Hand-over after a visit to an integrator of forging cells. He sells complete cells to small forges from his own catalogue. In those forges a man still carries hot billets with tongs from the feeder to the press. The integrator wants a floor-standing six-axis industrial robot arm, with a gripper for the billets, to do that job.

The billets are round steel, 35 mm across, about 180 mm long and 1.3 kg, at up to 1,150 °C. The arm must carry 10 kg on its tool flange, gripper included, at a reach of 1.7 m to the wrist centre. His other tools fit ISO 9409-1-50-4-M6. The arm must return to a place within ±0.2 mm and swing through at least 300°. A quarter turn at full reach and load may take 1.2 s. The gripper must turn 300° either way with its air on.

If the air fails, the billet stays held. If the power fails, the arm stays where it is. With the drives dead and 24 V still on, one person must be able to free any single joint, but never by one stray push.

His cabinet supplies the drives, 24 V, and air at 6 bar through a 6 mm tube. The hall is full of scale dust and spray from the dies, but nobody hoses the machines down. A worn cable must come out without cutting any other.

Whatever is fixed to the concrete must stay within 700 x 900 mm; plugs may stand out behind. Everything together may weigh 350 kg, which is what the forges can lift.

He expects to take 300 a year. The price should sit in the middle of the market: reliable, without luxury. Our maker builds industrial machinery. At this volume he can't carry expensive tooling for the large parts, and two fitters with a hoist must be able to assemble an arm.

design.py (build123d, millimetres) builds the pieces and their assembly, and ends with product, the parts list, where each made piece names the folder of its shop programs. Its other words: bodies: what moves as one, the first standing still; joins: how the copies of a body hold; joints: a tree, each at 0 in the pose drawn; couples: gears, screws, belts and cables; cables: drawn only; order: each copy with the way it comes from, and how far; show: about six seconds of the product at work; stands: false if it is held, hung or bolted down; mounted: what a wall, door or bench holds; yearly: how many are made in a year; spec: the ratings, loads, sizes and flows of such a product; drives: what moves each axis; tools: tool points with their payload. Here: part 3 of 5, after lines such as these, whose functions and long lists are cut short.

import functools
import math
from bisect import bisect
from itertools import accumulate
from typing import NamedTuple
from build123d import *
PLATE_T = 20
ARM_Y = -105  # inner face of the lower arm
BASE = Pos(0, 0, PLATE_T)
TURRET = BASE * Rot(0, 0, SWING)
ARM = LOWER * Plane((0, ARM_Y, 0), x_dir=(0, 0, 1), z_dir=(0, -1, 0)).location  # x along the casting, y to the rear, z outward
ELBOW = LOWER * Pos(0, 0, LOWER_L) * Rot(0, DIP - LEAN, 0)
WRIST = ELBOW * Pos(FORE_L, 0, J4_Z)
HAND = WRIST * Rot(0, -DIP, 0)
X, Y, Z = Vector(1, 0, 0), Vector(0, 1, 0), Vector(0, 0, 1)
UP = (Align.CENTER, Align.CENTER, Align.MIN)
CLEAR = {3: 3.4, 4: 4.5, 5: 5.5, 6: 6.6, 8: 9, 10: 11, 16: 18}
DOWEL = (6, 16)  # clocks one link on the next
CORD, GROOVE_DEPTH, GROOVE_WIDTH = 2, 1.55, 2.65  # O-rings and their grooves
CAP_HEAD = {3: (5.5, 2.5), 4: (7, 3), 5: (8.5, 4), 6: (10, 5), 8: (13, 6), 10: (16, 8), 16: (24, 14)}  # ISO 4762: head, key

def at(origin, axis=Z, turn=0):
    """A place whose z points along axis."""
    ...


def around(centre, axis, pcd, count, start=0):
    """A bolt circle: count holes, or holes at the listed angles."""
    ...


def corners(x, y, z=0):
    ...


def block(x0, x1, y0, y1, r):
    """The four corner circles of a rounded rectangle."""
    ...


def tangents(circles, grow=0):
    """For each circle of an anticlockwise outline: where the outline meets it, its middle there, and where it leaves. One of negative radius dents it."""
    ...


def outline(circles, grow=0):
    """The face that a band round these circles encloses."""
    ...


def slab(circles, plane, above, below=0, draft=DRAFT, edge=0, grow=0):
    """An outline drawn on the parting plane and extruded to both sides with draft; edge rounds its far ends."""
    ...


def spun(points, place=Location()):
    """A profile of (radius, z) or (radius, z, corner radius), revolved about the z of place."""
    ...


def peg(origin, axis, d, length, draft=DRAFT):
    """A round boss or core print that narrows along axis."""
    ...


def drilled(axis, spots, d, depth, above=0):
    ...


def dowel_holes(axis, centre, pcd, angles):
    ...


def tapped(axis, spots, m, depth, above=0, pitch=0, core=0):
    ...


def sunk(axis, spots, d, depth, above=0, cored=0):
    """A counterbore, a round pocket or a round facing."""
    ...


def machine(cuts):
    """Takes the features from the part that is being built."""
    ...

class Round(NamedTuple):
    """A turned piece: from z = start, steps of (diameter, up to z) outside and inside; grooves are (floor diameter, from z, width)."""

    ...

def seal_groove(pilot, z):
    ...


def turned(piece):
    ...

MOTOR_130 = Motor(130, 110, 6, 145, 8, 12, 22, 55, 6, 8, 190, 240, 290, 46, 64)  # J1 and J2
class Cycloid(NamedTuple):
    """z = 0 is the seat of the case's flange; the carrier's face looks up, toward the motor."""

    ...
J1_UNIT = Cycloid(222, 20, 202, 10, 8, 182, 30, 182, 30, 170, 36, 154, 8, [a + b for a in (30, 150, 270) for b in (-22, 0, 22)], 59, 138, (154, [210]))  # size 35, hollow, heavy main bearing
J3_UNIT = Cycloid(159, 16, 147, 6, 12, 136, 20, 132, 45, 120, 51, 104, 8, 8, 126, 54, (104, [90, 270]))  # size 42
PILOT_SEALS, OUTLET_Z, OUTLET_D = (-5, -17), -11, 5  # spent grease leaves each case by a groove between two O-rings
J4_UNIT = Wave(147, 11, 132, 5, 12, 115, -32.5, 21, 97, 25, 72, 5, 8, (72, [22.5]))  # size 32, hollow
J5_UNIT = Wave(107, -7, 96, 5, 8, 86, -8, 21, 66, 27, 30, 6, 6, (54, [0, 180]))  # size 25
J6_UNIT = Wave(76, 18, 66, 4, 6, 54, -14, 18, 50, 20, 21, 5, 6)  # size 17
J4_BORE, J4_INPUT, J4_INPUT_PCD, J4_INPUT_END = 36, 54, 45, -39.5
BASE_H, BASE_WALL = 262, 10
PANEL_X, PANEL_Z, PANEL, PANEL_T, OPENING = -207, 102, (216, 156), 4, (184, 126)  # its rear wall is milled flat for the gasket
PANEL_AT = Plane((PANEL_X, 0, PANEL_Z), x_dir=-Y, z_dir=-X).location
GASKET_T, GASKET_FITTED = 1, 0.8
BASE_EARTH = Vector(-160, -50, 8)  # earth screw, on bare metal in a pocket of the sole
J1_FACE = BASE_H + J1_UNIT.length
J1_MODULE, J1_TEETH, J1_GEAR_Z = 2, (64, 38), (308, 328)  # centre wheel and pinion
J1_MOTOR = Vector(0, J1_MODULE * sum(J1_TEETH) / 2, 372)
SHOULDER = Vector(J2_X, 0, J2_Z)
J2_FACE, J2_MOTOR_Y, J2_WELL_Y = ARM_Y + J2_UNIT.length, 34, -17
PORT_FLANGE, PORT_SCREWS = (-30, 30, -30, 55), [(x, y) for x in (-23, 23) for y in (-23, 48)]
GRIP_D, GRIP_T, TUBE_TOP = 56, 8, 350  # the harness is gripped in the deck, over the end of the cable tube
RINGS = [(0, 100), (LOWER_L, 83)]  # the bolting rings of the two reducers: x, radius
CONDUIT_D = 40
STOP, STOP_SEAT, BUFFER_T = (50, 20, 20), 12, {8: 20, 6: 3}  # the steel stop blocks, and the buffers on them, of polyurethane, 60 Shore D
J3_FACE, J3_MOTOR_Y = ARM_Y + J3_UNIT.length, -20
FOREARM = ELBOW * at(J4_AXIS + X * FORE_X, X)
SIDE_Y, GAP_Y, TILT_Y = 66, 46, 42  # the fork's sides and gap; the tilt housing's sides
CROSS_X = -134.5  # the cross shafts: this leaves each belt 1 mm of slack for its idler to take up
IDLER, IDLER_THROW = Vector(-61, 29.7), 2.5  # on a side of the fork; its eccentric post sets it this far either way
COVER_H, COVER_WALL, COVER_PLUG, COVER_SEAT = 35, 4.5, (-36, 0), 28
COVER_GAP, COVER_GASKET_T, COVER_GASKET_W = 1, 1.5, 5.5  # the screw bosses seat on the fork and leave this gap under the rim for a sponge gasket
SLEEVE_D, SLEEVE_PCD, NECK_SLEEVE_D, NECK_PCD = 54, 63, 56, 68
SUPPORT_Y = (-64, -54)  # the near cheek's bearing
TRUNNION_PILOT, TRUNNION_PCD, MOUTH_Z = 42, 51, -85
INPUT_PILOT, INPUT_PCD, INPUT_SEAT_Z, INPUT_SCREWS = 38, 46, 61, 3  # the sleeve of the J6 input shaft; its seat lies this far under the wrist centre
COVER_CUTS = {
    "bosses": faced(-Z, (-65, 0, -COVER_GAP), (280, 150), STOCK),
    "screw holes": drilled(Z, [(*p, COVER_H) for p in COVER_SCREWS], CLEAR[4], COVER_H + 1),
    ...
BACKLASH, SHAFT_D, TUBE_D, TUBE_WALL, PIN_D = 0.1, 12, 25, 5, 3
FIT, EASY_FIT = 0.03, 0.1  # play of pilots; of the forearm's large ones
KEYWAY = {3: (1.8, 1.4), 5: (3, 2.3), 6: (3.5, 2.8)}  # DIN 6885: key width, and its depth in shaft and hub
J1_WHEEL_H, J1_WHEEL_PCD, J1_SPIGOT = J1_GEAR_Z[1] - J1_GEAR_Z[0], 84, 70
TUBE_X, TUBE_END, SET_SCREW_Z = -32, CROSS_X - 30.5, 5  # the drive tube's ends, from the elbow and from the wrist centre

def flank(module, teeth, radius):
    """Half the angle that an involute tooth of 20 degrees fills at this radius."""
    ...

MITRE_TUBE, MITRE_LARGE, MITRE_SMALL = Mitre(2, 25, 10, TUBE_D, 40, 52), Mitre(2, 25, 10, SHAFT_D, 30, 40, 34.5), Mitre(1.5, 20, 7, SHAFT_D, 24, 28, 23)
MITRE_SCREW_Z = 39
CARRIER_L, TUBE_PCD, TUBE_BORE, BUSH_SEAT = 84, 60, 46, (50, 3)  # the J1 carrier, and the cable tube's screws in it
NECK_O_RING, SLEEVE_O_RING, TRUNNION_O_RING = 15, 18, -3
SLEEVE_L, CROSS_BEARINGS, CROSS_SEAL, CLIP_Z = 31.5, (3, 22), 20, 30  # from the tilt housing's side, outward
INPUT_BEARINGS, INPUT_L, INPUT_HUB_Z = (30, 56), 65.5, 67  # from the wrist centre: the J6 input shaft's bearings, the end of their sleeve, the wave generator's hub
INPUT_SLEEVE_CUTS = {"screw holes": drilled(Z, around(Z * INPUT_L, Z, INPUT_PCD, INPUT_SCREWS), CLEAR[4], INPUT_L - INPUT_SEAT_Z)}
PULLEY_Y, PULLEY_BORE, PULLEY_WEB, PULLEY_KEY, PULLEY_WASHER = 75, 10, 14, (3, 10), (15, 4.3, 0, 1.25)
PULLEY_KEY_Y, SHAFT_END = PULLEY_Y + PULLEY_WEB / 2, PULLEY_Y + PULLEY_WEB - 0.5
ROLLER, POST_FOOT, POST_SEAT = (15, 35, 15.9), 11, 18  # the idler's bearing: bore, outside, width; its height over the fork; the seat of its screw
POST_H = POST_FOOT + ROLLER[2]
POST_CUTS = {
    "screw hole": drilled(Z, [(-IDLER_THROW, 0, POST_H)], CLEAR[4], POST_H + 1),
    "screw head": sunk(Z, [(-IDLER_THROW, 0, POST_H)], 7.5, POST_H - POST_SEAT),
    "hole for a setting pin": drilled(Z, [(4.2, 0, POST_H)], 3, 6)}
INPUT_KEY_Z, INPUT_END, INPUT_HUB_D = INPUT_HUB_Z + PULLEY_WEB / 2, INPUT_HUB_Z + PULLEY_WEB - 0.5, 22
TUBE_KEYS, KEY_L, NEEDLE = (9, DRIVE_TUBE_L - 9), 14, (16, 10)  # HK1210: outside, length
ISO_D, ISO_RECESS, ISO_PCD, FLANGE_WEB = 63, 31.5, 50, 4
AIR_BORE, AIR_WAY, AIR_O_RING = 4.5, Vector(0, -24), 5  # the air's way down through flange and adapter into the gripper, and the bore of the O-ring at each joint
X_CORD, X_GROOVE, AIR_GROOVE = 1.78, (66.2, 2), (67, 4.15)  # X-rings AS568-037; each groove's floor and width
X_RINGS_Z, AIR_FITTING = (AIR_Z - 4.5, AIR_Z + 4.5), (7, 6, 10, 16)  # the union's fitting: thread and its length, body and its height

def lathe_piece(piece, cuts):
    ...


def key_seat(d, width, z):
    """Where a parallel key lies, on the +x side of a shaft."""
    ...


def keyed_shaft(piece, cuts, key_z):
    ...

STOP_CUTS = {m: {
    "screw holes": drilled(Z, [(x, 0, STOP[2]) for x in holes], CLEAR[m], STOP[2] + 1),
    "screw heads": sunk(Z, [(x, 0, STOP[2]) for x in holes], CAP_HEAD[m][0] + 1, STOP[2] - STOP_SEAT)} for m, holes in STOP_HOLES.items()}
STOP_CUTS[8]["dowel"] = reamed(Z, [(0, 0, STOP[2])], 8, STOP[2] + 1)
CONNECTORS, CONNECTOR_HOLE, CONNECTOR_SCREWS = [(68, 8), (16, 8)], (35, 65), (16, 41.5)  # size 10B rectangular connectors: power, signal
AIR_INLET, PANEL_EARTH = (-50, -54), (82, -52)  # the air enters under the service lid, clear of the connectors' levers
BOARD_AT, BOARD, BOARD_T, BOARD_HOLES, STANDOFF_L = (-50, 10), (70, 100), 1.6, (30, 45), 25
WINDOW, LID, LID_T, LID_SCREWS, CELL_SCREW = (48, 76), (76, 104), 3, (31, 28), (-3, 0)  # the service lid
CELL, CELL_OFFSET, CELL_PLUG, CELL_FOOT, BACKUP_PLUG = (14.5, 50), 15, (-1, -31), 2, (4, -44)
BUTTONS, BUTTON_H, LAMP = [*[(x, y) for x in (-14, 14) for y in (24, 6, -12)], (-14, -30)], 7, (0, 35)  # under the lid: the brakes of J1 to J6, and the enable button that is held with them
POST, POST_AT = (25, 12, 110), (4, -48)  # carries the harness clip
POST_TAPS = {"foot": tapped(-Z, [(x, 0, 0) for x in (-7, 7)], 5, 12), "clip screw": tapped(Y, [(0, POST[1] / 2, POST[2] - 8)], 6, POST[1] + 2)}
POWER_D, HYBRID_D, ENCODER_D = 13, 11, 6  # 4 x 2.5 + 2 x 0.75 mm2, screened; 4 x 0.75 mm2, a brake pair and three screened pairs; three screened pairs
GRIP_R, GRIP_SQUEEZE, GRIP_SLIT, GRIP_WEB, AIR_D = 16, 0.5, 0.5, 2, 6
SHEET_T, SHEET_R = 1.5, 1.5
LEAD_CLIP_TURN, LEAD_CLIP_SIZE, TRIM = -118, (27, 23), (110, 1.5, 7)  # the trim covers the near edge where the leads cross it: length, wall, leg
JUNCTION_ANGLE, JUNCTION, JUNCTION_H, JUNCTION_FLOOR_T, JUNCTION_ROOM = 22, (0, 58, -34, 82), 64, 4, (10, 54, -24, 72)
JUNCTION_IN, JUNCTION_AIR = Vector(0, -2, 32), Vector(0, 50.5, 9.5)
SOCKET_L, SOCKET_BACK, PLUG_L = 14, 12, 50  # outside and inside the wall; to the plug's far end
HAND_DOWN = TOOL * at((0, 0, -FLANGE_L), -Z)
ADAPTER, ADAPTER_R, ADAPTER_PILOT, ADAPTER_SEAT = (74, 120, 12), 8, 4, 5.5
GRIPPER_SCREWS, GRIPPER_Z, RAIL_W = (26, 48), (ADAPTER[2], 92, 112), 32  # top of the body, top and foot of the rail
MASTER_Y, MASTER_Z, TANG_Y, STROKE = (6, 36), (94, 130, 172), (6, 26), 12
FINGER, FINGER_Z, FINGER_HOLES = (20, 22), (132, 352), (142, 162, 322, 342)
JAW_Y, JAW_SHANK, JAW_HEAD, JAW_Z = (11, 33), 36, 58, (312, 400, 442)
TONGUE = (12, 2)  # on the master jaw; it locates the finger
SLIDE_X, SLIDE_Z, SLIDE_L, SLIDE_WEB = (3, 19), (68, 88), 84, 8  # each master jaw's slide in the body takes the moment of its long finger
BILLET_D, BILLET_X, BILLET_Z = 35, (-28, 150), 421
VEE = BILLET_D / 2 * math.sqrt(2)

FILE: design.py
ADAPTER_CUTS = {
    "flange screws": drilled(Z, around((0, 0, ADAPTER[2]), Z, ISO_PCD, 4, 45), CLEAR[6], ADAPTER[2] + 1),
    "screw heads": sunk(Z, around((0, 0, ADAPTER[2]), Z, ISO_PCD, 4, 45), 11, ADAPTER[2] - ADAPTER_SEAT),
    "gripper screws": tapped(Z, corners(*GRIPPER_SCREWS, ADAPTER[2]), 6, ADAPTER[2] + 2),
    "dowel": drilled(Z, [(ISO_PCD / 2, 0, ADAPTER[2])], 6.1, ADAPTER[2] + 1),
    "air way": drilled(Z, [AIR_WAY + Z * ADAPTER[2]], AIR_BORE, ADAPTER[2] + 1),
    "gripper seal": sunk(Z, [AIR_WAY + Z * ADAPTER[2]], AIR_O_RING + 2 * CORD, GROOVE_DEPTH)}
ADAPTER_BACK_CUTS = {"flange seal": sunk(-Z, [AIR_WAY], AIR_O_RING + 2 * CORD, GROOVE_DEPTH)}
FINGER_GROOVE = block(-TONGUE[0] / 2 - FIT / 2, TONGUE[0] / 2 + FIT / 2, FINGER_Z[0] - 10, MASTER_Z[2] + 6, 5)
FINGER_CUTS = {"screw holes": drilled(Y, [(0, TANG_Y[1] + FINGER[1], z) for z in FINGER_HOLES], CLEAR[6], FINGER[1] + 1)}
JAW_CUTS = {"screws": tapped(Y, [(0, TANG_Y[1], z) for z in FINGER_HOLES[2:]], 6, TANG_Y[1] - JAW_Y[0] + 2)}
JAW_OUTLINE = [(JAW_SHANK / 2, JAW_Z[0]), (JAW_SHANK / 2, JAW_Z[1]), (JAW_HEAD / 2, JAW_Z[1]), (JAW_HEAD / 2, JAW_Z[2])]
JAW_R, GROOVE_W, GROOVE_END = 9, FINGER[0] + 0.1, FINGER_Z[1] + 7


def make_gripper_adapter():
    with BuildPart() as adapter:
        with BuildSketch():
            RectangleRounded(*ADAPTER[:2], ADAPTER_R)
        extrude(amount=ADAPTER[2])
        add(turned(Round(-ADAPTER_PILOT, [(ISO_RECESS - FIT, 1)])))
        machine(ADAPTER_CUTS | ADAPTER_BACK_CUTS)
    return adapter.part


def make_finger():
    with BuildPart() as finger:
        with Locations((0, TANG_Y[1], FINGER_Z[0])):
            Box(*FINGER, FINGER_Z[1] - FINGER_Z[0], align=(Align.CENTER, Align.MIN, Align.MIN))
        add(slab(FINGER_GROOVE, Plane.XZ.offset(-TANG_Y[1]), 0, TONGUE[1] + 0.5, draft=0), mode=Mode.SUBTRACT)
        machine(FINGER_CUTS)
    return finger.part


def jaw_outline():
    with BuildSketch() as flat:
        Polygon(*JAW_OUTLINE, *[(-x, z) for x, z in JAW_OUTLINE[::-1]], align=None)
        fillet([v for v in flat.vertices() if abs(v.Y - JAW_Z[1]) < 0.1 and abs(v.X) < JAW_SHANK / 2 + 1], JAW_R)
    return flat.sketch


def make_jaw():
    with BuildPart() as jaw:
        extrude(Plane.XZ.offset(-JAW_Y[1]) * jaw_outline(), JAW_Y[1] - JAW_Y[0])
        add(slab(block(-GROOVE_W / 2, GROOVE_W / 2, JAW_Z[0] - 10, GROOVE_END, 6), Plane.XZ.offset(-TANG_Y[1]), 0, 20, draft=0), mode=Mode.SUBTRACT)  # locates the finger
        with BuildSketch(Plane.YZ):
            Polygon((VEE, BILLET_Z), (0, BILLET_Z + VEE), (0, BILLET_Z - VEE), align=None)
        extrude(amount=JAW_HEAD, both=True, mode=Mode.SUBTRACT)
        machine(JAW_CUTS)
    return jaw.part


def make_billet():
    with BuildPart() as billet:
        Cylinder(BILLET_D / 2, BILLET_X[1] - BILLET_X[0], align=UP)
    return billet.part


# ---------------------------------------------------------------- bought parts, to their catalogue sizes
LARGE_WASHER, END_SCREW_L = {5: (18, 5.5, 2), 6: (22, 6.6, 2), 8: (28, 9, 3)}, {5: 16, 6: 16, 8: 20}  # DIN 440 washers and the screws that hold the pinions


def ring(outer, bore, z0, z1, edge=0.3):
    return turned(Round(z0, [(outer, z1)], [(bore, z1)], edge=edge))


def hexagon(across, z0, z1):
    with BuildPart() as prism:
        with BuildSketch(Plane.XY.offset(z0)):
            RegularPolygon(across / 2, 6, major_radius=False)
        extrude(amount=z1 - z0)
    return prism.part


def make_cap_screw(m, length):
    head, key = CAP_HEAD[m]
    with BuildPart() as screw:
        add(spun([(0, -length), (m / 2 - 0.5, -length), (m / 2, 0.5 - length), (m / 2, 0), (head / 2, 0), (head / 2, 0.9 * m), (0.45 * head, m), (0, m)]))
        add(hexagon(key, 0.45 * m, m), mode=Mode.SUBTRACT)
    return screw.part


def make_thumb_screw():
    """DIN 464 M4x8: the lid over the release buttons comes off without a tool."""
    return turned(Round(-8, [(4, 0), (8, 6), (16, 9.5)], edge=0.4))


def make_set_screw():
    with BuildPart() as screw:
        add(turned(Round(-6, [(5, 0)])))
        add(hexagon(2.5, -2.5, 0), mode=Mode.SUBTRACT)
    return screw.part


def make_anchor():
    """What stands above the concrete."""
    with BuildPart() as anchor:
        add(turned(Round(-PLATE_T, [(16, 0), (30, 3), (16, 24)])))
        add(hexagon(24, 3, 17))
    return anchor.part


def make_screw_plug():
    with BuildPart() as plug:
        add(turned(Round(-8, [(10, 0), (14, 3)])))
        add(hexagon(5, -2, 3), mode=Mode.SUBTRACT)
    return plug.part


def make_port_plug():
    with BuildPart() as plug:
        add(turned(Round(-4, [(10, 0), (14, 2.5)])))
        add(hexagon(5, -1.5, 2.5), mode=Mode.SUBTRACT)
    return plug.part


def make_flush_plug():
    with BuildPart() as plug:
        add(turned(Round(-8, [(10, 0)])))
        add(hexagon(5, -4, 0), mode=Mode.SUBTRACT)
    return plug.part


def make_breather():
    with BuildPart() as valve:
        add(turned(Round(-8, [(10, 0), (8, 7), (11, 11)])))
        add(hexagon(13, 0, 5))
        add(peg((0, 0, -8), Z, 4, 14, 0), mode=Mode.SUBTRACT)
    return valve.part


def make_large_washer(m):
    outer, bore, thickness = LARGE_WASHER[m]
    return ring(outer, bore, 0, thickness)


def make_dowel(d, length):
    return turned(Round(0, [(d, length)], edge=0.6))


def make_spring_pin(length):
    with BuildPart() as pin:
        add(ring(PIN_D, PIN_D - 1.2, -length / 2, length / 2, 0.2))
        Box(0.36, PIN_D, length, align=(Align.CENTER, Align.MAX, Align.CENTER), mode=Mode.SUBTRACT)
    return pin.part


def make_key(width, length):
    with BuildPart() as key:
        with BuildSketch():
            SlotOverall(length, width)
        extrude(amount=width)
    return key.part


def make_o_ring(bore):
    with BuildPart() as seal:
        Torus((bore + CORD) / 2, CORD / 2)
    return seal.part


def make_x_ring():
    """As it lies between the flange and its groove's floor, pressed into both."""
    lobe = X_CORD / 5
    with BuildPart() as seal:
        with BuildSketch(Plane.XZ):
            with Locations(((ISO_D + X_GROOVE[0]) / 4, 0)):
                Rectangle(X_CORD - lobe, X_CORD - lobe)
                with GridLocations(X_CORD - 2 * lobe, X_CORD - 2 * lobe, 2, 2):
                    Circle(lobe)
        revolve(axis=Axis.Z)
    return seal.part


def make_inner_ring(bore, outer, width):
    return ring(bore + 0.32 * (outer - bore), bore, 0, width)


def make_outer_ring(bore, outer, width):
    return ring(outer, bore + 0.32 * (outer - bore) + 0.6, 0, width)


def ball_row(play=0):
    """Of the 61812; it keeps the sliding ring in its place."""
    with BuildPart() as row:
        with Locations((0, 0, 5)):
            Torus((60 + 78) / 4, 2.75 + play)
    return row.part


def make_thin_inner_ring():
    with BuildPart() as inner:
        add([make_inner_ring(60, 78, 10), ball_row()])
    return inner.part


def make_thin_outer_ring():
    with BuildPart() as outer:
        add(make_outer_ring(60, 78, 10))
        add(ball_row(0.05), mode=Mode.SUBTRACT)
    return outer.part


def make_needles():
    with BuildPart() as cage:
        add(ring(14.2, 12.8, 0.7, NEEDLE[1] - 0.7, 0.1))
        with Locations((0, 0, NEEDLE[1] / 2)):
            with PolarLocations(SHAFT_D / 2 + 0.74, 16):
                Cylinder(0.73, NEEDLE[1] - 3)
    return cage.part


def make_lip_seal(d, outer, w):
    r, h = d / 2, (outer - d) / 2
    case = [(0.93, 0), (1, 0.1), (1, 0.9), (0.93, 1), (0.76, 1), (0.72, 0.95), (0.72, 0.28)]
    lip = [(0.3, 0.28), (0.25, 0.42), (0.3, 0.56), (0.4, 0.62), (0.4, 0.88), (0.3, 0.95), (0.23, 0.95), (0, 0.72), (0.205, 0.28), (0.22, 0)]
    return spun([(r + a * h, b * w) for a, b in case] + [(r + a * w, b * w) for a, b in lip])


def make_circlip(groove, t, width, gap):
    """width is negative for a ring in a bore."""
    with BuildPart() as clip:
        with BuildSketch():
            Circle(groove / 2 + max(0.8 * width, 0))
            Circle(groove / 2 + min(0.8 * width, 0), mode=Mode.SUBTRACT)
            with Locations(*[(s * (gap / 2 + 1.6), -math.sqrt((groove / 2 + 0.75 * width) ** 2 - (gap / 2 + 1.6) ** 2)) for s in (1, -1)]):
                Circle(0.72 * abs(width))
                Circle(0.3 * abs(width), mode=Mode.SUBTRACT)
            Rectangle(gap, groove, align=(Align.CENTER, Align.MAX), mode=Mode.SUBTRACT)
        extrude(amount=t)
    return clip.part


def motor_section(motor):
    """Square, with grooves that let a key down to the four screws."""
    notch = CAP_HEAD[motor.screw][0] / 2 + 2
    with BuildSketch() as section:
        RectangleRounded(motor.side, motor.side, 0.1 * motor.side)
        with Locations(*corners(*[motor.pcd / math.sqrt(8) - notch + 20] * 2)):
            RectangleRounded(40, 40, notch, mode=Mode.SUBTRACT)
    return section.sketch


def face_groove(bore, z):
    """For an O-ring of this bore, in a face that looks up."""
    return ring(bore - 0.4 + 2 * GROOVE_WIDTH, bore - 0.4, z - GROOVE_DEPTH, z + 1, 0.01)


def make_motor_stator(motor):
    """z = 0 is the flange face, the shaft looks up and the plugs sit on +x."""
    with BuildPart() as stator:
        with BuildSketch() as flange:
            Rectangle(motor.side, motor.side)
            chamfer(flange.vertices(), 0.065 * motor.side)
            with PolarLocations(motor.pcd / 2, 4, 45):
                Circle(CLEAR[motor.screw] / 2, mode=Mode.SUBTRACT)
        extrude(amount=-motor.flange)
        extrude(motor_section(motor), -motor.stator_l)
        Cylinder(motor.pilot / 2, motor.pilot_l, align=UP)
        add(face_groove(motor.pilot + CORD, 0), mode=Mode.SUBTRACT)
        add(turned(Round(-motor.stator_l - 1, [(0.52 * motor.side + 1, -2 * motor.flange - 8), (motor.shaft + 5.1, motor.pilot_l + 1)], edge=0.01)), mode=Mode.SUBTRACT)
    return stator.part


def make_motor_rotor(motor):
    shoulder, key_l = motor.pilot_l + 1, round(0.6 * motor.shaft_l)
    with BuildPart() as rotor:
        add(turned(Round(-motor.brake_l - 14, [(0.4 * motor.side, -motor.brake_l - 12), (10, -motor.brake_l + 4), (motor.shaft + 5, -motor.stator_l + 4), (0.52 * motor.side, -2 * motor.flange - 12), (motor.shaft + 5, shoulder), (motor.shaft, motor.shaft_l)])))
        add(make_key(motor.key, key_l).moved(Plane((motor.shaft / 2 - KEYWAY[motor.key][0], 0, motor.shaft_l - 2 - key_l / 2), x_dir=Z, z_dir=X).location))
        machine(rotor_cuts(motor))
    return rotor.part


def rotor_cuts(motor):
    return {"end screw": tapped(Z, [(0, 0, motor.shaft_l)], motor.end_screw, 2.5 * motor.end_screw + 2)}


def make_motor_brake(motor):
    with BuildPart() as brake:
        extrude(Plane.XY.offset(-motor.stator_l) * motor_section(motor), motor.stator_l - motor.brake_l)
        Cylinder(motor.shaft / 2 + 2.55, 2 * motor.brake_l, mode=Mode.SUBTRACT)
    return brake.part


def make_motor_encoder(motor):
    cap_l, half = motor.length - motor.brake_l, 0.46 * motor.side
    with BuildPart() as cap:
        add(slab(block(-half, half, -half, half, 0.26 * motor.side), Plane.XY.offset(-motor.brake_l), 0, cap_l, draft=7, edge=0.08 * motor.side))
        extrude(motor_section(motor), -motor.length, mode=Mode.INTERSECT)
        if motor is MOTOR_130:
            add(angle_plug(*plug_mouths(motor)[1], half - 8))
        add(peg((0, 0, -motor.brake_l), -Z, 0.5 * motor.side, 18), mode=Mode.SUBTRACT)
    return cap.part


def plug_mouths(motor):
    """Where the cables leave the right-angle plugs, toward the shaft: the power plug, then the encoder's if it has its own."""
    power = (Vector(motor.side / 2 + motor.plug_h, 0, 14 - motor.stator_l + 1.5 * motor.plug), motor.plug)
    return [power, (Vector(motor.side / 2 + 46, -24, 18 - motor.brake_l), 26)] if motor is MOTOR_130 else [power]


def make_motor_plug(motor):
    return angle_plug(*plug_mouths(motor)[0], motor.side / 2)


def angle_plug(mouth, d, foot):
    knee = mouth - Z * 1.5 * d
    with BuildPart() as plug:
        add(turned(Round(0, [(1.2 * d, 0.15 * d), (d, knee.X - foot)])).moved(at((foot, knee.Y, knee.Z), X)))
        with Locations(knee):
            Sphere(0.56 * d)
        add(turned(Round(0, [(0.9 * d, 0.9 * d), (1.05 * d, 1.3 * d), (0.7 * d, 1.5 * d)])).moved(Pos(knee)))
    return plug.part


def make_cycloid_case(unit):
    """The pin ring with its flange and main bearings; a solid unit's far end is capped."""
    floor = [] if unit is J1_UNIT else [(0, 3 - unit.pilot_l)]
    grooves = [*[seal_groove(unit.pilot, z) for z in PILOT_SEALS], (unit.pilot - 4, OUTLET_Z - OUTLET_D / 2, OUTLET_D)]
    with BuildPart() as case:
        add(turned(Round(-unit.pilot_l, [(unit.pilot - FIT, 0), (unit.flange, unit.flange_t), (unit.case, unit.case_l)], floor + [(unit.carrier + 0.2, unit.case_l)], grooves, 0.8)))
        machine({"screw holes": drilled(Z, around((0, 0, unit.flange_t), Z, unit.pcd, unit.screws, 180 / unit.screws), CLEAR[unit.screw], unit.flange_t),
                 "grease outlet": drilled(Y, [(0, unit.pilot / 2, OUTLET_Z)], OUTLET_D - 1, (unit.pilot - unit.carrier) / 2 + 1)})
    return case.part


def carrier_cuts(unit):
    dowels = {"dowels": dowel_holes(Z, Z * unit.length, *unit.dowels)}
    if unit is J1_UNIT:
        return {"through bolts": drilled(Z, around((0, 0, unit.length), Z, unit.carrier_pcd, unit.carrier_screws), CLEAR[unit.carrier_screw], CARRIER_L),
                "tube screws": tapped(-Z, around((0, 0, unit.length - CARRIER_L), Z, TUBE_PCD, 4, 45), 4, 7), **dowels}
    return {"screws": tapped(Z, around((0, 0, unit.length), Z, unit.carrier_pcd, unit.carrier_screws, 22.5 * (unit is J3_UNIT)), unit.carrier_screw, 2.5 * unit.carrier_screw), **dowels}


def make_cycloid_carrier(unit, hub):
    if unit is J1_UNIT:
        body = Round(unit.length - CARRIER_L, [(unit.carrier - FIT, unit.length)], [(50, unit.length - CARRIER_L + 12), (hub + 0.1, unit.length)], edge=0.8)
    else:
        body = Round(4 - unit.pilot_l, [(unit.carrier - FIT, unit.length)], [(hub + 0.1, unit.length)], edge=0.8)
    with BuildPart() as carrier:
        add(turned(body))
        add(face_groove(unit.face_seal, unit.length), mode=Mode.SUBTRACT)
        machine(carrier_cuts(unit))
    return carrier.part


J1_INPUT_D, INPUT_SEAT, J1_INPUT_TOP = 96, 12, J1_GEAR_Z[0] - BASE_H
J1_INPUT_CUTS = {"wheel screws": tapped(Z, around((0, 0, J1_INPUT_TOP), Z, J1_WHEEL_PCD, 6), 5, 13)}


def make_j1_input():
    return lathe_piece(Round(J1_UNIT.length - CARRIER_L + 14, [(J1_INPUT_D, J1_INPUT_TOP), (J1_SPIGOT - FIT, J1_INPUT_TOP + 3.5)], [(54, J1_INPUT_TOP + 3.5)]), J1_INPUT_CUTS)


def make_input_gear(unit, motor, motor_y):
    """The input gear of a solid unit, keyed and bolted to its motor's shaft."""
    face = motor_y - ARM_Y
    shoulder, web = face - motor.pilot_l - 1, face - motor.shaft_l - INPUT_SEAT
    with BuildPart() as shaft:
        add(turned(Round(4 - unit.pilot_l, [(motor.shaft + 12, shoulder)], [(CAP_HEAD[motor.end_screw][0] + 2, web), (CLEAR[motor.end_screw], web + INPUT_SEAT - 2), (motor.shaft, shoulder)])))
        with Locations((0, 0, face - motor.shaft_l)):
            Box(motor.shaft / 2 + KEYWAY[motor.key][1], motor.key, motor.shaft_l, align=(Align.MIN, Align.CENTER, Align.MIN), mode=Mode.SUBTRACT)
    return shaft.part


def make_wave_housing(unit):
    """Circular spline and the outer ring of the crossed roller bearing."""
    low, high = sorted((0, unit.flange_t))
    steps = [(unit.case, low), (unit.flange, high)] + [(unit.case, unit.front)] * (unit.front > high)
    bore = (44 if unit is J4_UNIT else 16 if unit is J5_UNIT else INPUT_HUB_D) + 0.1
    with BuildPart() as housing:
        add(turned(Round(unit.rear, steps, [(bore, 2), (unit.output + 0.1, unit.front)], [seal_groove(unit.case, -6 if unit.flange_t > 0 else 6)], 0.5)))
        holes = around((0, 0, high), Z, unit.pcd, unit.screws)
        machine({"screw holes": drilled(Z, holes, CLEAR[unit.screw], high - low), **({"screw heads": sunk(Z, holes, 7.6, 4.5)} if unit is J6_UNIT else {})})
    return housing.part


def output_cuts(unit):
    return {"screws": tapped(Z, around((0, 0, unit.face), Z, unit.output_pcd, unit.output_screws), unit.output_screw, 13 if unit is not J6_UNIT else 9),
            **({"dowels": dowel_holes(Z, Z * unit.face, *unit.dowels)} if unit.dowels[1] else {})}


def make_wave_output(unit):
    inside = [(44.1, unit.face)] if unit is J4_UNIT else [(0, unit.face - 4), (10, unit.face)]
    return lathe_piece(Round(2.2, [(unit.output, unit.face)], inside), output_cuts(unit))


J4_INPUT_CUTS = {"wheel screws": tapped(-Z, around((0, 0, J4_INPUT_END), Z, J4_INPUT_PCD, 6), 4, 6, core=6)}


def make_j4_input():
    return lathe_piece(Round(J4_INPUT_END, [(J4_INPUT - FIT, J4_UNIT.rear - 0.4), (44, J4_UNIT.face - 1)], [(J4_BORE, J4_UNIT.face - 1)]), J4_INPUT_CUTS)


J5_INPUT_CUTS = {"end screw": tapped(-Z, [(0, 0, SIDE_Y - SHAFT_END)], 4, 10)}


def make_j5_input():
    return keyed_shaft(Round(SIDE_Y - SHAFT_END, [(PULLEY_BORE, SIDE_Y - PULLEY_Y), (16, 1.8)]), J5_INPUT_CUTS, SIDE_Y - PULLEY_KEY_Y)


def make_j6_input():
    start = MOUTH_Z + INPUT_HUB_Z
    with BuildPart() as hub:
        add(turned(Round(start, [(INPUT_HUB_D, 1.8)], [(PULLEY_BORE, start + PULLEY_WEB), (17, 1.8)], edge=0.3)))
        with Locations((0, 0, start)):
            Box(PULLEY_BORE / 2 + KEYWAY[PULLEY_KEY[0]][1], PULLEY_KEY[0], PULLEY_WEB, align=(Align.MIN, Align.CENTER, Align.MIN), mode=Mode.SUBTRACT)
    return hub.part


MITRE_TUBE_CUTS = {"set screw": tapped(X, [(MITRE_TUBE.hub / 2, 0, MITRE_SCREW_Z)], 5, 6, core=6)}


def make_mitre_gear(gear):
    m, r, lean = gear.module, gear.module * gear.teeth / 2, math.sqrt(0.5)
    toe = 1 - gear.face * lean / r
    heel = lambda h, f=1: (f * (r + h * lean), f * (r - h * lean))  # h above the pitch cone, on the back cone
    nose = [(gear.hub / 2, gear.back - 4), (15.5, gear.back - 4), (15.5, gear.back)] if gear is MITRE_TUBE else [(gear.hub / 2, gear.back)]
    front = heel(-1.4 * m, toe)
    hollow = [(gear.bore / 2, CROSS_X - TUBE_END), (14, CROSS_X - TUBE_END), (14, front[1])] if gear is MITRE_TUBE else [(gear.bore / 2, front[1])]
    half = [(h, math.pi / gear.teeth - flank(m, gear.teeth / lean, r / lean + h) / lean - 0.003) for h in (-1.25 * m, -0.6 * m, 0, 0.55 * m, 1.1 * m)]
    gap = [(h, -t) for h, t in half[::-1]] + half
    with BuildPart() as part:
        add(spun([front, heel(m, toe), heel(m), heel(-2.2 * m), (gear.hub / 2, heel(-2.2 * m)[1]), *nose, (gear.bore / 2, gear.back), *hollow]))
        ends = [Face(Wire.make_polygon([(z * heel(h)[0] / heel(h)[1] * math.cos(t), z * heel(h)[0] / heel(h)[1] * math.sin(t), z) for h, t in gap])) for z in (0.5 * r, 1.2 * r)]
        space = loft(ends, ruled=True, mode=Mode.PRIVATE)
        add([Rot(0, 0, (k + 0.5) * 360 / gear.teeth) * space for k in range(gear.teeth)], mode=Mode.SUBTRACT)
        if gear.pin:
            machine({"pin hole": drilled(Y, [(0, gear.hub / 2, gear.pin)], PIN_D, gear.hub)})
        else:
            Box(gear.bore / 2 + KEYWAY[5][1], 5, 200, align=(Align.MIN, Align.CENTER, Align.CENTER), mode=Mode.SUBTRACT)
            machine(MITRE_TUBE_CUTS)
    return part.part


BELT_PITCH, BELT_W, PULLEY_TEETH, PULLEY_L, PULLEY_RIM = 5, 15, 24, 20, 1.2  # HTD 5M

BELT_TEETH, BELT_BACK, BELT_LAND = 78, 1.2, 0.57  # its back and the land between its teeth, from the pitch line
PULLEY_R = PULLEY_TEETH * BELT_PITCH / math.tau


def make_pulley():
    with BuildSketch() as groove:
        Polygon((0.3, 1.95), (-2.25, 1.5), (-2.25, -1.5), (0.3, -1.95), align=None)
        fillet(groove.vertices().sort_by(Axis.X)[:2], 1.5)
    with BuildPart() as pulley:
        add(turned(Round(0, [(42, PULLEY_RIM), (2 * (PULLEY_R - BELT_LAND), PULLEY_L - PULLEY_RIM), (42, PULLEY_L)], [(PULLEY_BORE, PULLEY_WEB), (17, PULLEY_L)], edge=0.2)))
        with BuildSketch(Plane.XY.offset(PULLEY_RIM)):
            with PolarLocations(PULLEY_R - BELT_LAND, PULLEY_TEETH):
                add(groove.sketch)
        extrude(amount=PULLEY_L - 2 * PULLEY_RIM, mode=Mode.SUBTRACT)
        Box(PULLEY_BORE / 2 + KEYWAY[PULLEY_KEY[0]][1], PULLEY_KEY[0], PULLEY_WEB, align=(Align.MIN, Align.CENTER, Align.MIN), mode=Mode.SUBTRACT)
    return pulley.part


def make_belt():
    """Round the pulley on the J5 axis, under the idler, and round the cross shaft's pulley."""
    wheels = [(0, 0, PULLEY_R), (IDLER.X, IDLER.Y, -ROLLER[1] / 2 - BELT_BACK), (CROSS_X, 0, PULLEY_R)]
    arcs = tangents(wheels)
    runs = [run for arc, following in zip(arcs, arcs[1:] + arcs[:1]) for run in (Edge.make_three_point_arc(*arc), Edge.make_line(arc[-1], following[0]))]
    starts = [0, *accumulate(run.length for run in runs)]

    def point(s, h):
        """s along the pitch line, h outside it."""
        k = bisect(starts, s) - 1
        t = (s - starts[k]) / runs[k].length
        return runs[k] @ t + (runs[k] % t).cross(Z) * h

    tooth = [(-1.8, -BELT_LAND), (-1.4, -1.8), (-0.65, -2.6), (0.65, -2.6), (1.4, -1.8), (1.8, -BELT_LAND)]
    with BuildPart() as belt:
        with BuildSketch():
            add(outline(wheels, BELT_BACK))
            Polygon(*[point((k + 0.5) * BELT_PITCH + u, h) for k in range(BELT_TEETH) for u, h in tooth], align=None, mode=Mode.SUBTRACT)
        extrude(amount=BELT_W / 2, both=True)
    return belt.part


HOOD_FOOT, HOOD_TOP, HOOD_GLAND_L, LUG_T, TOOTHED_T, BULKHEAD_L = 29, 111, 34, 0.8, 0.5, 18
HOOD_ENTRIES = [{"entry": tapped(way, [spot], 25, 11, above=2, pitch=1.5)} for way, spot in ((Z, (0, 0, HOOD_TOP)), (-Y, (0, -34, 75)))]  # at the top, or at the side


def locking_lever():
    """Shut over the hood's studs."""
    pivot, hook, bar = (21, 15, 5), (18, 38, 7), (49, 30, 3)
    with BuildPart() as lever:
        with BuildSketch(Plane.YZ.offset(21.7), Plane.YZ.offset(-23.7)):
            add(outline([pivot, bar, hook]))
            with Locations(hook[:2]):
                Circle(4.05, mode=Mode.SUBTRACT)
        extrude(amount=2)
        with Locations((0, *pivot[:2]), (0, *bar[:2])):
            Cylinder(2.9, 47, rotation=(0, 90, 0))
    return lever.part


def make_connector_housing():
    with BuildPart() as housing:
        add(slab(block(-21.5, 21.5, -46.5, 46.5, 4), Plane.XY, 4, draft=0))
        add(slab(block(-19, 19, -35, 35, 5), Plane.XY, HOOD_FOOT, draft=0))
        add(slab(block(-17, 17, -29, 29, 2), Plane.XY, 0, 12, draft=0))  # the insert's crimp contacts
        add([Rot(0, 0, turn) * locking_lever() for turn in (0, 180)])
        machine({"screw holes": drilled(Z, corners(*CONNECTOR_SCREWS, 4), CLEAR[4], 4)})
    return housing.part


def make_connector_hood(entry):
    with BuildPart() as hood:
        add(slab(block(-21.5, 21.5, -36.5, 36.5, 7), Plane.XY.offset(HOOD_FOOT), HOOD_TOP - HOOD_FOOT, draft=2, edge=10))
        with Locations(*corners(21.5, 18, 38)):
            Cylinder(4, 5, rotation=(0, 90, 0))  # studs for the locking levers
        machine({"seat": sunk(entry["entry"].axis, entry["entry"].spots, 38, 0, 3), **entry})
    return hood.part


def make_gland(thread, across, bore, length):
    with BuildPart() as gland:
        add(hexagon(across, 0, 7))
        add(hexagon(across, 10, length - 8))
        add(spun([(0, -9), (thread / 2, -9), (thread / 2, 0), (across / 2 - 1, 0), (across / 2 - 1, length, 0.18 * across), (0, length)]))
        Cylinder(bore / 2, 4 * length, mode=Mode.SUBTRACT)
    return gland.part


FITTING_R, FITTING_BEND = 45, 45  # of the fitting on the junction box
FITTING_MOUTH = Pos(0, FITTING_R, 8) * Rot(-FITTING_BEND, 0, 0) * Pos(0, -FITTING_R, 0)


def conduit_socket():
    """A locking ring in it catches in the conduit's corrugation."""
    return turned(Round(0, [(CONDUIT_D + 8, 13), (CONDUIT_D + 11, 21)], [(CONDUIT_D + 0.5, 21)]))


def make_conduit_fitting():
    with BuildPart() as fitting:
        add([slab(block(*PORT_FLANGE, 6), Plane.XY, 5, draft=0), Pos(0, 0, 5) * conduit_socket()])
        Cylinder(CONDUIT_D / 2 + 0.25, 5, align=UP, mode=Mode.SUBTRACT)
        machine({"screw holes": drilled(Z, [(*p, 5) for p in PORT_SCREWS], CLEAR[5], 5)})
    return fitting.part


def make_conduit_elbow():
    """It swivels on its threaded stud."""
    with BuildPart() as elbow:
        add([turned(Round(-JUNCTION_ROOM[0], [(36, 0.5)])), hexagon(CONDUIT_D + 8, 0, 8)])
        Cylinder(15, 2 * JUNCTION_ROOM[0], mode=Mode.SUBTRACT)
        with BuildSketch(Plane.XY.offset(8)):
            Circle(CONDUIT_D / 2 + 3)
            Circle(CONDUIT_D / 2 + 0.25, mode=Mode.SUBTRACT)
        revolve(axis=Axis((0, FITTING_R, 8), -X), revolution_arc=FITTING_BEND)
        add(FITTING_MOUTH * conduit_socket())
    return elbow.part


def make_lead_socket():
    with BuildPart() as socket:
        add([turned(Round(-SOCKET_BACK, [(16, 0), (17, SOCKET_L)])), hexagon(19, 0, 4)])
    return socket.part


def make_lead_plug():
    """Its coupling nut locks over the socket."""
    with BuildPart() as plug:
        add(turned(Round(5, [(21, 22), (19, PLUG_L - 8), (16, PLUG_L)], [(17.05, SOCKET_L), (0, PLUG_L)])))
        add(peg(Z * PLUG_L, -Z, HYBRID_D, 8, 0), mode=Mode.SUBTRACT)
    return plug.part


def make_edge_trim():
    """The sheet's edge is the origin; the trim runs along -x. Its jaws spring open over the sheet."""
    length, wall, leg = TRIM
    with BuildPart() as trim:
        with BuildSketch(Plane.YZ) as profile:
            with Locations((0, -leg)):
                Rectangle(SHEET_T + 2 * wall, leg + wall, align=(Align.CENTER, Align.MIN))
            fillet(profile.vertices().group_by(Axis.Y)[-1], wall)
            Rectangle(SHEET_T - 0.3, leg, align=(Align.CENTER, Align.MAX), mode=Mode.SUBTRACT)
        extrude(amount=-length)
    return trim.part


def make_nut():
    with BuildPart() as nut:
        add(hexagon(8, 0, 4.7))
        Cylinder(2.5, 10, mode=Mode.SUBTRACT)
    return nut.part


def make_tube_bush():
    """Its rounded mouth looks down."""
    r, (seat, depth) = TUBE_BORE / 2, BUSH_SEAT
    return spun([(r, depth), (r, -6, 2.5), (seat / 2 + 1, -6, 0.4), (seat / 2 + 1, 0), (seat / 2, 0), (seat / 2, depth)])


def make_grommet(hole, wall, bore=0):
    lip = hole + min(4, round(hole / 6))
    with BuildPart() as grommet:
        add(turned(Round(-wall - 2, [(lip, -wall), (hole, 0), (lip, 2)])))
        if bore:
            Cylinder(bore / 2, 2 * wall + 6, mode=Mode.SUBTRACT)
    return grommet.part


def make_ring_terminal():
    """The wire leaves along x."""
    with BuildPart() as terminal:
        with BuildSketch():
            Circle(4.25)
            Rectangle(7.6, 3.4, align=(Align.MIN, Align.CENTER))
            Circle(2.15, mode=Mode.SUBTRACT)
        extrude(amount=LUG_T)
        add(at((7, 0, 2), X) * ring(4, 2.4, 0, 4.8, 0.1))
    return terminal.part


def make_release_button():
    with BuildPart() as button:
        Box(6, 6, 3.6, align=UP)
        add(peg((0, 0, 3.6), Z, 3.5, BUTTON_H - 3.6, 0.4))
    return button.part


def make_air_elbow():
    """A bulkhead fitting whose upper socket looks along -x."""
    knee = Z * JUNCTION_AIR.Z
    with BuildPart() as elbow:
        add([turned(Round(-BULKHEAD_L, [(12, knee.Z + 6)])), hexagon(14, 0, 3.5), peg(knee, -X, 11, 18, 0)])
        add([peg(knee + Z * 3.5, -Z, 6.1, 40, 0), peg(knee, -X, 6, 20, 0)], mode=Mode.SUBTRACT)
    return elbow.part


def make_air_fitting(thread, across, length):
    with BuildPart() as fitting:
        add(turned(Round(-length, [(thread, 0), (across - 1, 16)])))
        add(hexagon(across, 0, 6))
        Cylinder(3.05, 40, mode=Mode.SUBTRACT)
    return fitting.part


def make_union_fitting():
    """Round, and screwed in by a key through its bore, so that the adapter passes under it."""
    thread, length, d, height = AIR_FITTING
    with BuildPart() as fitting:
        add(turned(Round(-length, [(thread, 0), (d, height)], [(0, 2), (AIR_D + 0.1, height)], edge=0.3)))
        add(hexagon(4, -length, 2), mode=Mode.SUBTRACT)
    return fitting.part


def make_p_clip(d, offset, screw, foot):
    """The screw is the origin; what it holds runs along y, at x = offset."""
    with BuildPart() as clip:
        with BuildSketch(Plane.XZ):
            with Locations((offset, d / 2 + 0.8)):
                Circle(d / 2 + 0.8)
            with Locations((-6, 0)):
                Rectangle(offset + 6, foot, align=Align.MIN)
            with Locations((offset, d / 2 + 0.8)):
                Circle(d / 2, mode=Mode.SUBTRACT)
        extrude(amount=6, both=True)
        Cylinder(CLEAR[screw] / 2, 3 * foot, mode=Mode.SUBTRACT)
    return clip.part


SPARE_PORTS = [(x, 60, z) for x, z in ((-21, 36), (21, 36), (21, 60))]
GRIPPER_CUTS = {
    "screw holes": drilled(Z, corners(*GRIPPER_SCREWS, GRIPPER_Z[1]), CLEAR[6], GRIPPER_Z[1]),
    "screw heads": sunk(Z, corners(*GRIPPER_SCREWS, GRIPPER_Z[1]), 11, GRIPPER_Z[1] - GRIPPER_Z[0] - 20),
    "side holes": drilled(Y, [(x, 60, z) for x, z in ((-18, 20), (18, 20), (-24, 68))], 6, 5),
    "spare ports": sunk(Y, SPARE_PORTS, 15, 1.5), "port threads": tapped(Y, [(x, y - 1.5, z) for x, y, z in SPARE_PORTS], 10, 4.5, pitch=1, core=4.5),
    "air port": tapped(-Y, [(0, -60, 40)], 10, 8, pitch=1),
    "base port": drilled(-Z, [AIR_WAY + Z * GRIPPER_Z[0]], AIR_BORE, 12)}  # it is fed here, without a hose, and the port in its side is plugged
MASTER_CUTS = {
    "finger screws": tapped(Y, [(0, TANG_Y[1], z) for z in FINGER_HOLES[:2]], 6, TANG_Y[1] - TANG_Y[0], TONGUE[1], core=TANG_Y[1] - TANG_Y[0]),
    "side holes": sunk(Y, [(x, MASTER_Y[1], 109) for x in (-24, 24)], 11, 7)}


def gripper_slide(play=0, ahead=0, behind=0):
    """A master jaw's slide with its web, or the way that they run in."""
    with BuildPart() as slide:
        with Locations((SLIDE_X[1] + play, -SLIDE_L / 2 - behind, SLIDE_Z[0] - play)):
            Box(SLIDE_X[1] - SLIDE_X[0] + 2 * play, SLIDE_L + ahead + behind, SLIDE_Z[1] - SLIDE_Z[0] + 2 * play, align=(Align.MAX, Align.MIN, Align.MIN))
        with Locations((SLIDE_X[1] + play, MASTER_Y[0] - behind, SLIDE_Z[1])):
            Box(SLIDE_WEB - 0.1 + 2 * play, MASTER_Y[1] - MASTER_Y[0] + ahead + behind, MASTER_Z[0] - SLIDE_Z[1], align=(Align.MAX, Align.MIN, Align.MIN))
    return slide.part


def make_gripper_body():
    with BuildPart() as gripper:
        add(slab(block(-36, 36, -60, 60, 4), Plane.XY.offset(GRIPPER_Z[0]), GRIPPER_Z[1] - GRIPPER_Z[0], draft=0))
        add([Rot(0, 0, turn) * gripper_slide(0.03, STROKE, 4) for turn in (0, 180)], mode=Mode.SUBTRACT)
        with Locations((0, 0, GRIPPER_Z[1])):
            Box(RAIL_W - 10, 120, 10, align=UP)
        with Locations((0, 0, GRIPPER_Z[1] + 10)):
            Box(RAIL_W, 120, GRIPPER_Z[2] - GRIPPER_Z[1] - 10, align=UP)
        with Locations(*[(0, s * (MASTER_Y[1] + STROKE + 6), GRIPPER_Z[1]) for s in (1, -1)]):  # the rail's end stops
            Box(RAIL_W, 12, GRIPPER_Z[2] - GRIPPER_Z[1] + 4, align=UP)
        machine(GRIPPER_CUTS)
    return gripper.part


def make_master_jaw():
    with BuildPart() as jaw:
        with Locations((0, MASTER_Y[0], MASTER_Z[0])):
            Box(68, MASTER_Y[1] - MASTER_Y[0], MASTER_Z[1] - MASTER_Z[0], align=(Align.CENTER, Align.MIN, Align.MIN))
        with Locations((0, TANG_Y[0], MASTER_Z[1])):
            Box(FINGER[0], TANG_Y[1] - TANG_Y[0], MASTER_Z[2] - MASTER_Z[1], align=(Align.CENTER, Align.MIN, Align.MIN))
            Box(TONGUE[0], TANG_Y[1] - TANG_Y[0] + TONGUE[1], MASTER_Z[2] - MASTER_Z[1], align=(Align.CENTER, Align.MIN, Align.MIN))
        add(gripper_slide())
        with Locations((0, 0, GRIPPER_Z[1])):
            Box(RAIL_W - 9.9, 120, 12, align=UP, mode=Mode.SUBTRACT)
        with Locations((0, 0, GRIPPER_Z[1] + 9.95)):
            Box(RAIL_W + 0.1, 120, GRIPPER_Z[2] - GRIPPER_Z[1] - 9.9, align=UP, mode=Mode.SUBTRACT)
        with Locations((4.8, MASTER_Y[0] - 15, 120)):  # its rack runs beside the other jaw's
            Box(8, 30, 6)
        with Locations((-4.8, 0, 120)):
            Box(9.6, 52, 7.6, mode=Mode.SUBTRACT)
        machine(MASTER_CUTS)
    return jaw.part


# ---------------------------------------------------------------- where each copy sits, in the order of assembly
COPIES, JOINS = {}, []


def fit(piece, body, *places):
    """Lists copies of a piece on a body, and gives their names."""
    copies = COPIES.setdefault(piece, [])
    copies += [(place, body) for place in places]
    return [f"{piece}-{k + 1}" for k in range(len(copies) - len(places), len(copies))]


def placed(piece, shape):
    return [place * shape for place, body in COPIES[piece]]


def heading(place, way=Z):
    return (place * Pos(way)).position - place.position


def step(copies, way, travel):
    return [{"put": copies, "from": way, "travel": travel}]


def put(piece, body, *places, way=Z, travel=60, into="", by="press"):
    """Copies that come along way, in their own frame, and may be joined to another."""
    copies = fit(piece, body, *places)
    JOINS.extend([copy, into, by] for copy in copies if into)
    return step(copies, heading(places[0], way), travel)


def group(name, steps, way, travel):
    return [{"group": name, "steps": steps}, *step(["@" + name], way, travel)]


def screws(size, body, frame, cut, lift=0, well=0):
    """Socket screws in the holes of a cut, with their heads lift above its face, at the foot of a well."""
    return put(f"Screw {size}", body, *[frame * place for place in cut.places(lift)], travel=int(size.split("x")[1]) + well + 4)


def side_screws(size, cut, lift):
    """The forearm's screws are laid into their pockets from the side."""
    places = [FOREARM * place * Rot(180, 0, 0) for place in cut.places(1 - cut.depth)]
    outward = [heading(FOREARM, Vector(spot.X, spot.Y).normalized()) for spot in cut.spots]
    return [{"put": fit(f"Screw {size}", "forearm", place), "path": [heading(place) * lift, way * 60]} for place, way in zip(places, outward)]


def bearing(size, place, inner, outer, way=Z, travel=50):
    """inner and outer: the ring's body, and the copy that it is pressed to, if any."""
    rings = [fit(f"Bearing {size} {name}", seat[0], place)[0] for name, seat in (("inner", inner), ("outer", outer))]
    JOINS.extend([ring, seat[1], "press"] for ring, seat in zip(rings, (inner, outer)) if len(seat) > 1)
    return step(rings, heading(place, way), travel)


def o_ring(pilot, body, place):
    """Stretched over a pilot into its groove."""
    return [{"put": fit(f"O-ring {round(pilot - 2 * GROOVE_DEPTH)}x{CORD}", body, place), "in_place": "opened"}]


def face_seal(unit, body, seat):
    return put(f"O-ring {unit.face_seal}x{CORD}", body, seat * Pos(0, 0, unit.length + CORD / 2 - GROOVE_DEPTH), travel=30)


def air_seal(seat):
    """Grease keeps it in its seat in the adapter until the joint is shut."""
    return put(f"O-ring {AIR_O_RING}x{CORD}", "hand", HAND_DOWN * seat.places(CORD / 2 - GROOVE_DEPTH)[0], travel=10)


def stop_pin(body, place):
    pin = put("Stop pin", body, place, travel=100, into="Base-1") if body == "base" else put("J2 stop pin", body, place, into="Turret-1")
    return pin + put("Pin sleeve", body, place, travel=30, into=pin[0]["put"][0], by="press")


def stop(body, place, m, length, *faces):
    """A block with a buffer glued to each face that is struck."""
    steps = put("Stop block" if m == 8 else "J4 stop block", body, place, travel=30)
    for face in faces:
        steps += put("J3 buffer" if m == 8 else "J4 buffer", body, place * face, travel=4, into=steps[0]["put"][0], by="glue")
    return group(steps[0]["put"][0].lower(), steps, heading(place), 30) + screws(f"M{m}x{length}", body, place, STOP_CUTS[m]["screw heads"], STOP_SEAT - STOP[2])


def flush_plugs(body, frame, cuts, *names):
    return [s for name in names for s in put("Flush plug", body, frame * cuts[name].places(-0.5)[0], travel=12)]


def cycloid_seals(unit, body, case):
    return [s for z in PILOT_SEALS for s in o_ring(unit.pilot, body, case * Pos(0, 0, z))]


def earth(place, screw):
    """A wire's ring terminal on a toothed washer, under a screw of its own."""
    return put("Toothed washer", "base", place * Pos(0, 0, -TOOTHED_T), travel=20) + put("Ring terminal", "base", place, travel=20) + put(f"Screw {screw}", "base", place * Pos(0, 0, LUG_T), travel=20)


def via(body, frame, *stations):
    """Stations of a cable on one body: point and heading, in a frame."""
    return [[body, (frame * Pos(point)).position, heading(frame, Vector(way).normalized())] for point, way in stations]


def carried(stations, across):
    """The cross-section of a bundle at each station, carried along from the first without twist."""
    planes, last = [], stations[0][2]
    for body, point, way in stations:
        across -= (last + way) * (across.dot(way) / (1 + last.dot(way)))
        planes.append((body, Plane(point, x_dir=across, z_dir=way)))
        last = way
    return planes


def meshed(place, gear, mate_place, mate):
    """place, turned so that the gear's teeth stand in the gaps of its mate."""
    toward = lambda a, b: math.degrees(math.atan2((a.inverse() * b).position.Y, (a.inverse() * b).position.X))
    sense = round(heading(place).dot(heading(mate_place)))
    return place * Rot(0, 0, toward(place, mate_place) + (sense * toward(mate_place, place) * mate.teeth - 180) / gear.teeth)


def swivelled(motor, angle):
    """A right-angle plug turns on its foot."""
    mouth, d = plug_mouths(motor)[0]
    return Pos(0, 0, mouth.Z - 1.5 * d) * Rot(angle, 0, 0) * Pos(0, 0, 1.5 * d - mouth.Z)


def servo(axis, name, motor, body, place, screw, pinion=None, wheel=None, swivel=0):
    """A motor with its O-ring, its four screws, and its pinion or its reducer's input gear."""
    rotor, shaft = f"{axis} rotor", meshed(place, pinion, *wheel) if pinion else place
    parts = [copy for part in ("stator", "brake", "encoder") for copy in fit(f"{name} {part}", body, place)]
    parts += fit(f"{name} rotor", rotor, shaft) + fit(f"{name} plug", body, place * swivelled(motor, swivel))
    steps = [{"put": parts}, *put(f"O-ring {motor.pilot + CORD}x{CORD}", body, place * Pos(0, 0, CORD / 2 - GROOVE_DEPTH), travel=70)]
    if pinion:
        seat = motor.shaft_l + (1 if motor is MOTOR_130 else 2)
        steps += put(f"{axis} pinion", rotor, shaft, travel=70) + put(f"Large washer M{motor.end_screw}", rotor, shaft * Pos(0, 0, seat))
        steps += put(f"Screw M{motor.end_screw}x{END_SCREW_L[motor.end_screw]}", rotor, shaft * Pos(0, 0, seat + LARGE_WASHER[motor.end_screw][2]), travel=70)
    else:
        steps += put(f"{axis} reducer input", rotor, wheel, way=-Z, travel=70)
        steps += put("Screw M8x30" if motor is MOTOR_130 else "Screw M6x25", rotor, shaft * Pos(0, 0, motor.shaft_l + INPUT_SEAT), travel=120)
    heads = drilled(-Z, around((0, 0, -motor.flange), Z, motor.pcd, 4, 45), CLEAR[motor.screw], motor.flange)
    return group(f"{axis} motor", steps, heading(place, -Z), 180) + screws(screw, body, place, heads, well=motor.length)


def reducer(axis, *parts):
    """parts: its fixed, output and input member as (name, body, place)."""
    return [copy for name, body, place in parts for copy in fit(f"{axis} reducer {name}", body, place)]


def flange_holes(unit):
    if isinstance(unit, Cycloid):
        return drilled(Z, around((0, 0, unit.flange_t), Z, unit.pcd, unit.screws, 180 / unit.screws), CLEAR[unit.screw], unit.flange_t)
    return drilled(Z * math.copysign(1, unit.flange_t), around((0, 0, unit.flange_t), Z, unit.pcd, unit.screws), CLEAR[unit.screw], abs(unit.flange_t))


def pinned(gear, size, body, place, shaft, pin_z, pin_l=24):
    """A gear pushed on its shaft and held by a spring pin."""
    return put(gear, body, place, way=size, travel=40) + put(f"Spring pin 3x{pin_l}", body, place * at((0, 0, pin_z), Y), travel=40, into=shaft)


def dowel(body, frame, cut, into):
    """Pressed half way into the first hole of a cut. Beside a pilot, a second dowel would locate the link twice."""
    return put(f"Dowel {DOWEL[0]}x{DOWEL[1]}", body, frame * cut.places(-DOWEL[1] / 2)[0], travel=20, into=into)


def cartridge(name, sleeve, body, frame, side, shaft, gear, mitre):
    """A cross shaft with its mitre gear, on two bearings with a lip seal between them, in a sleeve."""
    apex = frame * at((0, 0, 0), side, SHAFT_TURNS[name])
    seat = frame * at(side * TILT_Y, side)
    steps = put(sleeve, body, seat)
    steps += put("Lip seal 12x22", body, seat * at(Z * CROSS_SEAL, -Z), way=-Z, travel=25, into=steps[0]["put"][0])
    pilot, groove = (TRUNNION_PILOT, TRUNNION_O_RING) if sleeve == "Trunnion" else (SLEEVE_D, SLEEVE_O_RING)
    if sleeve == "Trunnion":
        steps += bearing(61812, WRIST * at(Y * SUPPORT_Y[1], -Y), [body, "Trunnion-1"], ["forearm"], -Z, 30) + put("Trunnion shim", body, seat, way=-Z, travel=15)
    else:
        steps += put("Cross shim", body, frame * at(side * SIDE_Y, side), way=-Z, travel=30)
    steps += o_ring(pilot, body, seat * Pos(0, 0, groove))
    steps += bearing(6001, seat * Pos(0, 0, CROSS_BEARINGS[0]), [name], [body], -Z) + bearing("6001-2RS", seat * Pos(0, 0, CROSS_BEARINGS[1]), [name], [body])
    geared = put(shaft, name, apex)
    steps += group(name, geared + pinned(gear, -Z, name, apex, geared[0]["put"][0], mitre.pin, mitre.hub), heading(seat, -Z), 80)
    return group(f"{name} cartridge", steps + put("Circlip shaft 12", name, seat * Pos(0, 0, CLIP_Z), travel=40), heading(seat), 110)


def input_cartridge():
    """The last mitre gear of J6 on its shaft, which runs on two bearings in a sleeve and carries the wave generator."""
    body, seat, apex = "J6 input", HAND * at((0, 0, 0), -Z), J6_INPUT_AT * Pos(0, 0, MOUTH_Z)
    steps = put("Input sleeve", "wrist", seat) + put("Input shim", "wrist", seat * Pos(0, 0, INPUT_SEAT_Z), way=-Z, travel=40)
    shaft = put("J6 input shaft", body, apex) + pinned("Small mitre gear", -Z, body, apex, "J6 input shaft-1", MITRE_SMALL.pin)
    shaft += bearing(6001, seat * Pos(0, 0, INPUT_BEARINGS[0]), [body, "J6 input shaft-1"], ["wrist"], Z, 55)
    steps += bearing(6001, seat * Pos(0, 0, INPUT_BEARINGS[1]), [body], ["wrist", "Input sleeve-1"]) + group(body, shaft, heading(seat, -Z), 60)
    steps += put("Circlip shaft 12", body, seat * Pos(0, 0, INPUT_BEARINGS[1] + 8), travel=25)
    steps += put("Key 3x10", body, apex * key_seat(PULLEY_BORE, PULLEY_KEY[0], INPUT_KEY_Z), travel=6, into="J6 input shaft-1")
    steps = group(f"{body} cartridge", steps, heading(seat), 100) + screws("M4x12", "wrist", seat, INPUT_SLEEVE_CUTS["screw holes"], well=20)
    steps += put("J6 reducer input", body, J6_INPUT_AT, travel=30) + put("Pulley washer", body, apex * Pos(0, 0, INPUT_HUB_Z + PULLEY_WEB), travel=15)
    return steps + put("Screw M4x10", body, apex * Pos(0, 0, INPUT_HUB_Z + PULLEY_WEB + PULLEY_WASHER[3]), travel=20)


def belt_side(side, idler, *shafts):
    """Two keyed pulleys, their belt and its idler, under a cover on its gasket. shafts: body, frame and copy of each."""
    steps, face = [], WRIST * at(side * SIDE_Y, side)
    for body, frame, shaft in shafts:
        apex = frame * at((0, 0, 0), side, SHAFT_TURNS[body])
        steps += put("Key 3x10", body, apex * key_seat(PULLEY_BORE, PULLEY_KEY[0], PULLEY_KEY_Y), travel=6, into=shaft) + put("Pulley", body, apex * Pos(0, 0, PULLEY_Y), travel=30)
        steps += put("Pulley washer", body, apex * Pos(0, 0, PULLEY_Y + PULLEY_WEB), travel=15) + put("Screw M4x10", body, apex * Pos(0, 0, PULLEY_Y + PULLEY_WEB + PULLEY_WASHER[3]), travel=20)
    belt = WRIST * at(side * (PULLEY_Y + PULLEY_L / 2), side)
    steps += [{"put": fit("Belt", "forearm", belt), "in_place": "wound"}]  # an endless belt, which slides on and comes off together with its pulleys
    post, cover = face * Pos(IDLER), face * Pos(0, 0, COVER_GAP)
    roller = put("Idler post", "forearm", post)
    steps += group(idler, roller + bearing(3202, post * Pos(0, 0, POST_FOOT), ["forearm", roller[0]["put"][0]], [idler], travel=20), heading(post), 40)
    steps += screws("M4x25", "forearm", post, POST_CUTS["screw hole"], POST_SEAT - POST_H, POST_H - POST_SEAT)
    steps += put("Cover gasket", "forearm", face, into="Wrist fork-1", by="glue") + put("Wrist cover", "forearm", cover)
    holes = COVER_CUTS["screw holes"]
    if side == Y:
        holes = holes._replace(spots=[spot for k, spot in enumerate(holes.spots) if k != CLIP_SCREW])
        steps += put("Clip spacer", "forearm", SPACER_AT, travel=15) + put("Wrist clip", "forearm", WRIST_CLIP_AT, travel=15)
        steps += put("Screw M4x50", "forearm", WRIST_CLIP_AT * Pos(0, 0, HOSE_FOOT))
    return steps + screws("M4x40", "forearm", cover, holes, COVER_SEAT - COVER_H) + put("Screw plug", "forearm", cover * COVER_CUTS["plug"].places()[0], travel=15)


def finger(body, side):
    heads = [side * place for place in FINGER_CUTS["screw holes"].places()]
    steps = put("Finger", body, side, way=Y, travel=30) + put("Screw M6x35", body, *heads[:2], travel=40)
    return steps + put("Jaw", body, side, travel=60) + put("Screw M6x35", body, *heads[2:], travel=40)


PANEL_ON = BASE * PANEL_AT * Pos(0, 0, GASKET_FITTED)
BOARD_ON, LID_ON = PANEL_ON * Pos(*BOARD_AT, PANEL_T - STANDOFF_L - BOARD_T), PANEL_ON * Pos(*BOARD_AT, PANEL_T + GASKET_FITTED)
BASE_LUG, PANEL_LUG = BASE * at(BASE_EARTH - Z * TOOTHED_T, -Z), PANEL_ON * at((*PANEL_EARTH, -TOOTHED_T), -Z, 180)
POST_ON, CLIP_OFFSET, CLIP_FOOT = PANEL_ON * Pos(*POST_AT) * Rot(0, 180, 0), 40, 2
HARNESS_CLIP = POST_ON * POST_TAPS["clip screw"].places()[0] * Rot(0, 0, 180)
# From the grip over the top of the J1 tube down to the grip in the clip: 0.9 m of harness lie in a slack turn, which winds and unwinds with J1
SLACK = carried([
    *via("turret", TURRET, *[(Z * z, -Z) for z in (TUBE_TOP + GRIP_T, TUBE_TOP + GRIP_T / 2, J1_FACE - CARRIER_L - 11)]),
    *via("base", BASE, ((-35, -7, 128), (-1, 0.1, -0.9)), ((-73, 56, 53), (0.2, 1, -0.6)), ((7, 118, 32), (1, 0.1, 0)), ((115, 22, 40), (0, -1, 0.2)), ((32, -80, 67), (-1, -0.1, 0.2))),
    *via("base", HARNESS_CLIP, *[((CLIP_OFFSET, y, GRIP_D / 2 + 0.8), -Y) for y in (6, 0, -6)])], heading(TURRET, X))
GRIPS_AT = SLACK[1][1].location, SLACK[-2][1].location
CELL_CLIP = LID_ON * at((*CELL_SCREW, 0), -Z)
CELL_AT = CELL_CLIP * at((CELL_OFFSET, -CELL[1] / 2, CELL[0] / 2 + 0.8), Y)
CONNECTOR_ON = [PANEL_ON * Pos(*c, PANEL_T) for c in CONNECTORS]

J1_SEAT, J1_WHEEL_AT, TUBE_ON = TURRET * Pos(0, 0, BASE_H), TURRET * Pos(0, 0, J1_GEAR_Z[0]), TURRET * Pos(0, 0, J1_FACE - CARRIER_L)
J1_MOTOR_AT, J2_MOTOR_AT, J3_MOTOR_AT = TURRET * at(J1_MOTOR, -Z, 180), TURRET * at(SHOULDER + Y * J2_MOTOR_Y, -Y, 90), ELBOW * at(Y * J3_MOTOR_Y, -Y, 180)
J2_SEAT, J3_SEAT = TURRET * at(SHOULDER + Y * ARM_Y, Y, -90), ELBOW * at(Y * ARM_Y, Y, 180)
J2_CASE, J3_CASE = [ARM * at((x, 0, 0), -Z) for x, r in RINGS]
